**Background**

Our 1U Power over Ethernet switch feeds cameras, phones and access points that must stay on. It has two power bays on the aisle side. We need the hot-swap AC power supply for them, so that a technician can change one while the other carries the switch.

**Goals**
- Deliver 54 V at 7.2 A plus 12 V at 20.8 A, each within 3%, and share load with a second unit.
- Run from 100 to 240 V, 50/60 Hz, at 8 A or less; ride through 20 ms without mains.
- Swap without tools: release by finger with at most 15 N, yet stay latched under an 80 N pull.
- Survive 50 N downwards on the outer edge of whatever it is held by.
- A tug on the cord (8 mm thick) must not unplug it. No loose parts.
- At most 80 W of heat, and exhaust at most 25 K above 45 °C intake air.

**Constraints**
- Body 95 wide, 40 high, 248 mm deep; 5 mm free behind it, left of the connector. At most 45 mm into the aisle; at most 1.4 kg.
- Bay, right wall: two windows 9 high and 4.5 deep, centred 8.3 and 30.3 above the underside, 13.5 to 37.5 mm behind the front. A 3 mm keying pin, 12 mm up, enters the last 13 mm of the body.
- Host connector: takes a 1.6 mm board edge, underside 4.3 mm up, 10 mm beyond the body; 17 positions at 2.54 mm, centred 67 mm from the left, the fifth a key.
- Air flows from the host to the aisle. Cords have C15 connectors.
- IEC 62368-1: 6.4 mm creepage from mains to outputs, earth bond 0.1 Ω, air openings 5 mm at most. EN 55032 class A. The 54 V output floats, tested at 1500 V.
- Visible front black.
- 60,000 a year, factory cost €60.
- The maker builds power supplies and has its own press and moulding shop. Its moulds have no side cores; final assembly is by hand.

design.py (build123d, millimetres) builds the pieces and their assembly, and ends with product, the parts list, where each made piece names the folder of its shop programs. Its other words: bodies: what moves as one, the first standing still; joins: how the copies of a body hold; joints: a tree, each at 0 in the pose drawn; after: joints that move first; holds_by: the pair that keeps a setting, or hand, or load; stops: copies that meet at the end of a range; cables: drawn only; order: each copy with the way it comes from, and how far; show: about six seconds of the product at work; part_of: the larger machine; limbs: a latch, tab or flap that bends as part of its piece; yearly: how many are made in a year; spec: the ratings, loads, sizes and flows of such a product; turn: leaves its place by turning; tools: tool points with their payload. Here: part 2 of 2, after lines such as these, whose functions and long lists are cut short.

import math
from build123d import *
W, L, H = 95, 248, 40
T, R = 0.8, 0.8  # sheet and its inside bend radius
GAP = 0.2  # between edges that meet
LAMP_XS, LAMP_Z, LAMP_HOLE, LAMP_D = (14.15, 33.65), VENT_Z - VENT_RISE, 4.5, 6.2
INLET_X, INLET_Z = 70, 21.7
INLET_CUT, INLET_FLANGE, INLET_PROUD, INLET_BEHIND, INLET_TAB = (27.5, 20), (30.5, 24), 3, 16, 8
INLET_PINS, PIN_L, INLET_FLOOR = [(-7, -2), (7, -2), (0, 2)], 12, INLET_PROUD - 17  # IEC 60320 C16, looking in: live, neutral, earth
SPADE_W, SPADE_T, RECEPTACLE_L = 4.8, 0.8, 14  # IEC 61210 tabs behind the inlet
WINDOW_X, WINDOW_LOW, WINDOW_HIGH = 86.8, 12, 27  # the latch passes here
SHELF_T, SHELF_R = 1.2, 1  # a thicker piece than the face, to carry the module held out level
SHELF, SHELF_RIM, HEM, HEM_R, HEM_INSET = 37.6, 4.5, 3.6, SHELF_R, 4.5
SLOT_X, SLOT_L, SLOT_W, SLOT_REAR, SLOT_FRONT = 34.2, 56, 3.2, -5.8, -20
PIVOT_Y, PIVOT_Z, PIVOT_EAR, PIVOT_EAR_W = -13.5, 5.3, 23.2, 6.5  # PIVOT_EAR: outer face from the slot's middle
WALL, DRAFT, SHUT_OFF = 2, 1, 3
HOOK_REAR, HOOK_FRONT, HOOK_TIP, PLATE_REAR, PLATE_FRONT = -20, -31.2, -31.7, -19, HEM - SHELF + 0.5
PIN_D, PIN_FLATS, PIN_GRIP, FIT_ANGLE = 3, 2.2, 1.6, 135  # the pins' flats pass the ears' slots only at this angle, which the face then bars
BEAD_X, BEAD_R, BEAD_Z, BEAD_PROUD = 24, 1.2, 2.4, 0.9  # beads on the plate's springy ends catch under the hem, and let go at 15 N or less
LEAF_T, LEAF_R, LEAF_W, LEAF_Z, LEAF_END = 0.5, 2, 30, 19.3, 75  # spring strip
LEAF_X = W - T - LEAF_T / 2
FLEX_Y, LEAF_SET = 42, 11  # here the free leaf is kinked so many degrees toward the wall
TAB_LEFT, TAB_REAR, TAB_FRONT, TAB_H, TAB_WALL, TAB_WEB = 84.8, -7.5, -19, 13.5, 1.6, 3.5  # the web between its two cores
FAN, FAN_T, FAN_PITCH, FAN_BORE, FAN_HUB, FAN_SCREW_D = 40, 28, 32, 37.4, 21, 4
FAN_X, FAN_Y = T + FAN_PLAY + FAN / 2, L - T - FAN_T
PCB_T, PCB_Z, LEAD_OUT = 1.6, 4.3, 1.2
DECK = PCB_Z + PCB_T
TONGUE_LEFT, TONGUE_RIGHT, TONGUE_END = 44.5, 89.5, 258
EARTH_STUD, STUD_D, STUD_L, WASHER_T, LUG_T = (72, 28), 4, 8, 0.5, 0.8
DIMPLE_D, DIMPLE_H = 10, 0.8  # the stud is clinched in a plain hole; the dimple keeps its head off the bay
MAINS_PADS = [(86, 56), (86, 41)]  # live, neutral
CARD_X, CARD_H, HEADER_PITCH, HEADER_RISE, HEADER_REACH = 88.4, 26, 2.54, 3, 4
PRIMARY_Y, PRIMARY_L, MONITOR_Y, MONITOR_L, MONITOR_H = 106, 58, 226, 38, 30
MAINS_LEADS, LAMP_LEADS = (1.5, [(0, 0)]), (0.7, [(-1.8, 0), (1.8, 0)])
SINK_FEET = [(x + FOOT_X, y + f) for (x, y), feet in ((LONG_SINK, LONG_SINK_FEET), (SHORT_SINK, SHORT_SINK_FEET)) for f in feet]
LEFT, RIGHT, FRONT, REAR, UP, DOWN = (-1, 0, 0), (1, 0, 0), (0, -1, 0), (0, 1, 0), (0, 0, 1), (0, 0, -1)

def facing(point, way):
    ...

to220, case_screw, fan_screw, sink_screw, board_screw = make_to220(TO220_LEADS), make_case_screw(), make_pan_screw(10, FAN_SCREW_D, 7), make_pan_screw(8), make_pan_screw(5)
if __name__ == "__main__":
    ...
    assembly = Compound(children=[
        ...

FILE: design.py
        *[facing((*p, PCB_Z), DOWN) * sink_screw for p in SINK_FEET],  # Sink screw
    ])


def copies(name, low, high):
    return [f"{name}-{k}" for k in range(low, high + 1)]


def made(folder, material, finish, **more):
    return {"folder": folder, "material": material, "finish": finish, **more}


def bought(name, material, finish, grams, **more):
    return {"bought": name, "material": material, "finish": finish, "grams": grams, **more}

def thread(male, d, pitch, start, end):
    return [{"male": male, "d": d, "pitch": pitch, "from": [0, 0, start], "to": [0, 0, end]}]


def first(name):
    return {"put": [name]}


def put(names, way, travel):
    return {"put": names if isinstance(names, list) else [names], "from": way, "travel": travel}


FAN_NAME = "axial fan 40 x 40 x 28, 12 V 6 W, 20 CFM 350 Pa, four leads"
INLET_NAME = "IEC appliance inlet C16, 10 A 250 V, snap-in, 0.8 mm panel, 4.8 spades"
LATCH_SWING = math.degrees(math.atan((LEAF_X - LEAF_T / 2 - WINDOW_X) / FLEX_Y))  # until the stem meets the window's edge
RETAINER_SWING = 99.7  # until a hook meets the inlet
CATCHES, CATCH_ROOT, CATCH_SWING = {"left catch": -1, "right catch": 1}, 16.5, 5.2  # the hem bends them back as the retainer is lifted
PIVOT = {"at": (SLOT_X, PIVOT_Y, PIVOT_Z), "axis": LEFT}
ON_LONG_SINK = ["Bridge rectifier-1", "Boost diode-1", "Boost MOSFET-1", "Thermostat-1", *copies("Bridge MOSFET", 1, 4)]
HEAVY = ["Boost choke-1", *copies("Bulk capacitor", 1, 2), "PoE transformer-1", "Logic transformer-1"]
STANDING = [*HEAVY, *copies("Line choke", 1, 2), *copies("Resonant choke", 1, 2), "Standby transformer-1"]
INLET_BLADES = [*copies("Inlet pin", 1, 2), "Inlet earth pin-1"]
CARDS = {"Primary": LEFT, "Monitor": LEFT, "Rectifier": REAR}  # and the way that each looks
LIVE, NEUTRAL, EARTH = [(INLET_X + x, INLET_BEHIND + GAP + RECEPTACLE_L, INLET_Z + z) for x, z in INLET_PINS]
LAMP_PADS, FAN_PLUG = [(13, 26.5), (5, 26.5)], (-12, 26)  # on the monitor board


def on_monitor(x, y, proud=0):
    return (CARD_X - proud, MONITOR_Y - x, DECK + y)


def cable(d, colour, *stations):
    return {"d": d, "finish": f"{colour} plastic", "through": [["case", point, way] for point, way in stations]}


product = {
    "name": "Hot-swap 640 W AC power supply module for a 1U PoE switch",
    "yearly": 60000,
    "part_of": "1U network switch",
    "pieces": {
        "Base": made("base", "galvanised steel DX51D", "zinc steel"),
        "Cover": made("cover", "galvanised steel DX51D", "zinc steel"),
        "Front frame": made("front_frame", "galvanised steel DX51D", "zinc steel"),
        "Front face": made("front_face", "structural steel S355", "black paint"),
        "Handle": made("handle", "structural steel S355", "black paint"),
        "Cord retainer": made("cord_retainer", "PA6 V0", "black plastic"),
        "Latch": made("latch", "stainless spring steel 301", "black paint"),
        "Latch tab": made("latch_tab", "PC-ABS V0", "black plastic"),
        "Liner": made("liner", "PC V0", "black plastic"),
        "Lid liner": made("lid_liner", "PC V0", "black plastic"),
        "Air baffle": made("air_baffle", "PC V0", "black plastic"),
        "Main board": made("main_board", "FR4", "green plastic"),
        "Primary board": made("primary_board", "FR4", "green plastic"),
        "Monitor board": made("monitor_board", "FR4", "green plastic"),
        "Rectifier board": made("rectifier_board", "FR4", "green plastic"),
        "Long heat sink": made("long_heat_sink", "aluminium 6063-T6", "aluminium"),
        "Short heat sink": made("short_heat_sink", "aluminium 6063-T6", "aluminium"),
        "Primary header": bought("right-angle pin header 1 x 21, 2.54 pitch, two pins pulled", "brass in pbt", "black plastic", 2),
        "Monitor header": bought("right-angle pin header 1 x 13, 2.54 pitch", "brass in pbt", "black plastic", 1),
        "Rectifier header": bought("right-angle pin header 1 x 6, 2.54 pitch", "brass in pbt", "black plastic", 0.6),
        "Bridge rectifier": bought("bridge rectifier GBU, 15 A 800 V, loss 12 W", "epoxy", "black plastic", 4),
        "Boost diode": bought("SiC diode TO-220F, 6 A 600 V, loss 3 W", "epoxy", "black plastic", 2),
        "Boost MOSFET": bought("MOSFET TO-220F, 600 V 60 mOhm, loss 8 W", "epoxy", "black plastic", 2),
        "Bridge MOSFET": bought("MOSFET TO-220F, 600 V 190 mOhm, loss 1 W", "epoxy", "black plastic", 2),
        "Thermostat": bought("bimetal thermostat TO-220, insulated, closes at 100 C, gold contacts", "pps", "black plastic", 2),
        "PoE rectifier": bought("dual Schottky diode TO-220F, 20 A 200 V, loss 5.5 W", "epoxy", "black plastic", 2),
        "Line choke": bought("common-mode choke 2 x 2 mH 10 A, ring 22 x 14, loss 1.5 W", "copper on ferrite", "copper", 16),
        "Boost choke": bought("boost choke 300 uH 16 A peak, high-flux ring 30 x 20, loss 6 W", "copper on iron powder", "copper", 62),
        "Resonant choke": bought("resonant choke 47 uH 6 A peak, gapped ferrite ring 20 x 12, loss 1 W", "copper on ferrite", "copper", 14),
        "Bulk capacitor": bought("snap-in electrolytic capacitor 330 uF 450 V, 30 x 30, 105 C, 4 mm terminals", "aluminium", "dark brown plastic", 32),
        "PoE transformer": bought("transformer PQ32/30, 29 : 8 + 8 turns, gapped to 190 uH, 390 W, reinforced, loss 5 W", "copper on ferrite", "yellow plastic", 85),
        "Logic transformer": bought("transformer PQ32/30, 32 : 2 + 2 turns, gapped to 235 uH, 250 W, reinforced, loss 4 W", "copper on ferrite", "yellow plastic", 85),
        "Standby transformer": bought("flyback transformer EE19, 90 : 13 : 11 turns, gapped to 1 mH, 10 W, reinforced, loss 0.5 W", "copper on ferrite", "yellow plastic", 10),
        "Mains inlet": bought(INLET_NAME, "pa6", "black plastic", 7),
        "Inlet pin": bought(INLET_NAME, "brass", "nickel", 1.1),
        "Inlet earth pin": bought(INLET_NAME, "brass", "nickel", 1.3),
        "Receptacle": bought("insulated push-on receptacle 4.8 x 0.8 with lock, crimped, 0.5-1.5 mm2", "brass in pa6", "white plastic", 0.6),
        "Lamp holder": bought("snap-in panel holder for a 3 mm LED", "pa6", "black plastic", 0.1),
        "LED": {"bought": "LED 3", "finish": "dark green plastic"},
        "Fan frame": bought(FAN_NAME, "pbt, glass-filled", "black plastic", 28),
        "Fan rotor": bought(FAN_NAME, "pbt, glass-filled", "black plastic", 18),
        "Standoff": bought("swage standoff M3, 6 x 3.5, for 0.8 sheet", "steel", "zinc steel", 0.5, set=True, threads=thread(False, 3, 0.5, PCB_Z, 0)),

        "Earth stud": bought("self-clinching stud M4 x 8 for thin sheet, head not flush", "steel", "zinc steel", 0.8, threads=thread(True, STUD_D, 0.7, 1.4, STUD_L)),
        "Toothed washer": bought("toothed lock washer DIN 6798 A M4", "spring steel", "zinc steel", 0.1),
        "Earth lug": bought("crimp ring terminal M4, 0.5-1.5 mm2", "copper", "tin", 0.7),
        "Earth nut": {"bought": "ISO4032 M4"},
        "Rivet": bought("semi-tubular rivet 3 x 3, countersunk head", "steel", "zinc steel", 0.15, set=True),
        "Case screw": bought("thin-sheet countersunk screw M3 x 4, 120 degree head, cross recess, nylon thread lock patch", "steel", "zinc steel", 0.3, threads=thread(True, 3, 0.5, -T, -4)),
        "Fan screw": bought("self-tapping fan screw 4 x 10, pan head", "steel", "zinc steel", 0.8, threads=thread(True, FAN_SCREW_D, -1.4, 0, -10)),
        "Board screw": bought("pan head screw M3 x 5, cross recess, nylon thread lock patch", "steel", "zinc steel", 0.6, threads=thread(True, 3, 0.5, 0, -5)),

        "Sink screw": bought("pan head screw M3 x 8, cross recess, nylon thread lock patch", "steel", "zinc steel", 0.7, threads=thread(True, 3, 0.5, 0, -8)),
    },
    "bodies": {"case": ["Base-1"], "retainer": ["Cord retainer-1"], "rotor": ["Fan rotor-1"]},
    "joins": [
        ["Earth stud-1", "Base-1", "press"],  # clinched: the sheet flows into the ribs and groove under its head
        *[[name, "Base-1", "stake"] for name in copies("Standoff", 1, 5)],
        *[[name, "Main board-1", "solder"] for name in [*ON_LONG_SINK, *STANDING, "PoE rectifier-1"]],
        *[[name, "Main board-1", "glue"] for name in HEAVY],  # bedded in silicone
        *[[f"{card} header-1", f"{board} board-1", "solder"] for card in CARDS for board in (card, "Main")],
        ["Lid liner-1", "Cover-1", "glue"], ["Air baffle-1", "Lid liner-1", "glue"],  # acrylic transfer tape
        *[[f"Receptacle-{k}", pin, "press"] for k, pin in enumerate(INLET_BLADES, 1)],
        ["Latch tab-1", "Latch-1", "overmould"],
        *[[name, "Latch-1", "stake"] for name in copies("Rivet", 1, 2)],
        *[[name, "Front face-1", "snap"] for name in ["Mains inlet-1", *copies("Lamp holder", 1, 2)]],
        *[[f"LED-{k}", f"Lamp holder-{k}", "snap"] for k in (1, 2)],
    ],
    "joints": [
        {"name": "fan", "type": "hinge", "on": "case", "moves": "rotor", "at": (FAN_X, FAN_Y, H / 2), "axis": REAR},
        {"name": "retainer", "type": "hinge", "on": "case", "moves": "retainer", **PIVOT, "range": [0, RETAINER_SWING], "holds_by": ["Cord retainer-1", "Handle-1"],
         "after": dict.fromkeys(CATCHES, CATCH_SWING)},
    ],
    # The leaf bends all along and draws its ramps in by 4.1, at 9 N or less on the tab
    "limbs": [{"name": "latch", "of": "Latch-1", "box": [(TAB_LEFT, TAB_FRONT, -LEAF_W), (W + 5, FLEX_Y, LEAF_W)], "at": (LEAF_X, FLEX_Y, 0), "axis": DOWN, "range": [0, LATCH_SWING], "with": ["Latch tab-1"]},
              *[{"name": name, "of": "Cord retainer-1", "box": [(side * CATCH_ROOT - 12 * (side < 0), -SHELF, 0), (side * CATCH_ROOT + 12 * (side > 0), HOOK_TIP - 0.2, 2 * WALL)],
                 "at": (SLOT_X + side * CATCH_ROOT, PLATE_FRONT + 0.6, BEAD_Z), "axis": (0, 0, side), "range": [0, CATCH_SWING]} for name, side in CATCHES.items()]],
    "stops": [
        {"joint": "latch", "at": LATCH_SWING, "between": ["latch", "Front face-1"]},
        {"joint": "retainer", "at": 0, "between": ["Cord retainer-1", "Handle-1"]},
        {"joint": "retainer", "at": RETAINER_SWING, "between": ["Cord retainer-1", "Mains inlet-1"]},
    ],
    "cables": [
        cable(2.4, "brown", (LIVE, REAR), ((74, 36.5, 27), RIGHT), ((85, 49, 20), REAR), ((*MAINS_PADS[0], DECK), DOWN)),
        cable(2.4, "blue", (NEUTRAL, REAR), ((82, 36, 16), RIGHT), ((*MAINS_PADS[1], DECK), DOWN)),
        cable(2.4, "#9acd32", (EARTH, REAR), ((60, 33, 28), LEFT), ((54.5, 29, 13), DOWN), ((EARTH_STUD[0] - 14, EARTH_STUD[1], DIMPLE_H + T + 2.3), RIGHT)),
        *[cable(0.9, colour, ((FAN_X - 12.5 + k % 2, FAN_Y, H - 2.5 + 0.9 * (k // 2)), FRONT), ((40, 213 + k, 38), RIGHT), ((62, 230 + k, 32), RIGHT), (on_monitor(FAN_PLUG[0] + 2 * k - 3, FAN_PLUG[1], 6), RIGHT))
          for k, colour in enumerate(("black", "red", "yellow", "blue"))],
        # The lamp leads have reinforced insulation; dabs of silicone hold them on the first line choke and behind the primary board
        *[cable(1.3, colour, ((x + 1.27 * lead, 7, LAMP_Z), REAR), ((80, 64, 33 + 2.8 * k + 0.7 * lead), REAR), *[((91.6, y, 24 + 2.8 * k + 0.7 * lead), REAR) for y in (77, 188)],
                ((83, 208, 26 + 2.8 * k + 0.7 * lead), REAR), (on_monitor(u + LAMP_LEADS[1][1][0] * lead, v), RIGHT))
          for k, (x, (u, v)) in enumerate(zip(LAMP_XS, LAMP_PADS)) for lead, colour in ((-1, "black"), (1, "red"))],
    ],
    "order": [
        first("Base-1"),
        put(copies("Standoff", 1, 5), UP, 12), put("Earth stud-1", DOWN, 12),
        {"group": "latch", "steps": [first("Latch-1"), put("Latch tab-1", FRONT, 15)]},  # the tab is moulded on, not pushed on
        put("@latch", LEFT, 15),
        put(copies("Rivet", 1, 2), RIGHT, 8),
        put("Liner-1", UP, 45),
        {"group": "long sink", "steps": [first("Long heat sink-1"), put(ON_LONG_SINK, RIGHT, 10), put(copies("Sink screw", 1, 8), RIGHT, 12)]},  # on thermal grease
        {"group": "short sink", "steps": [first("Short heat sink-1"), put("PoE rectifier-1", RIGHT, 10), put("Sink screw-9", RIGHT, 12)]},
        *[{"group": card, "steps": [first(f"{card} board-1"), put(f"{card} header-1", way, 10)]} for card, way in CARDS.items()],
        {"group": "board", "steps": [first("Main board-1"), put("@long sink", UP, 40), put("@short sink", UP, 40),
                                     put(copies("Sink screw", 10, 13), DOWN, 12), put(STANDING, UP, 40), *[put(f"@{card}", UP, 40) for card in CARDS]]},
        put("@board", UP, 45),
        put(copies("Board screw", 1, 5), UP, 40),
        put("Toothed washer-1", UP, 40), put("Earth lug-1", UP, 40), put("Earth nut-1", UP, 40),
        {"group": "face", "steps": [first("Front face-1"), put(["Mains inlet-1", *INLET_BLADES], FRONT, 30), put(copies("Lamp holder", 1, 2), FRONT, 12)]},
        {"group": "front", "steps": [first("Handle-1"), {**put("Cord retainer-1", REAR, 40), "turn": {**PIVOT, "angle": FIT_ANGLE}}, put("@face", UP, 15)]},
        {"put": ["@front"], "path": [(-4, 0, 0), (0, -50, 0)]},
        put(copies("LED", 1, 2), REAR, 12),  # on their leads from the monitor board
        {"put": copies("Receptacle", 1, 3), "path": [(0, INLET_TAB, 0), (0, 0, 30)]},
        put("Front frame-1", UP, 15),
        put(copies("Case screw", 1, 2), RIGHT, 8),
        {"group": "lid", "steps": [first("Cover-1"), put("Lid liner-1", DOWN, 45), put("Air baffle-1", DOWN, 45), put(["Fan frame-1", "Fan rotor-1"], UP, 45), put(copies("Fan screw", 1, 4), REAR, 12)]},
        {"put": ["@lid"], "path": [(-T, 0, 0), (0, 0, 45)]},  # the fan is plugged in before the lid comes down
        put(copies("Case screw", 3, 4), RIGHT, 8), put("Case screw-5", UP, 8), put(copies("Case screw", 6, 9), LEFT, 8),
    ],
    "show": [
        {"light": True, "move": {"fan": 1440}, "seconds": 2, "steady": True},
        {"light": False, "move": dict.fromkeys(CATCHES, CATCH_SWING), "seconds": 0.2},
        {"move": {"retainer": 85}, "seconds": 1},
        {"move": {"latch": LATCH_SWING}, "seconds": 1},
        {"move": {"latch": 0}, "seconds": 0.5},
        {"move": {"retainer": 0}, "seconds": 1},
        {"move": dict.fromkeys(CATCHES, 0), "seconds": 0.2},
    ],
    "spec": {
        "volts": 230, "watts": 640, "grams": 1200, "size": [TONGUE_END + SHELF, None, H],  # any mains from 100 to 240 V
        "mates": [["Cover-1", "fan 40 seat"]],
        "swap": {"pull": FRONT, "grip": "Handle-1", "release": "latch", "tools": False},
        "air": {"in": REAR, "watts": 71, "rise": 20},
        "loads": [{"on": "Handle-1", "newtons": 80, "way": FRONT, "at": (SLOT_X, SLOT_FRONT, SHELF_T / 2)},
                  {"on": "Handle-1", "newtons": 50, "way": DOWN, "at": (W / 2, HEM - SHELF, 2 * (SHELF_T + HEM_R))}],
    },
}
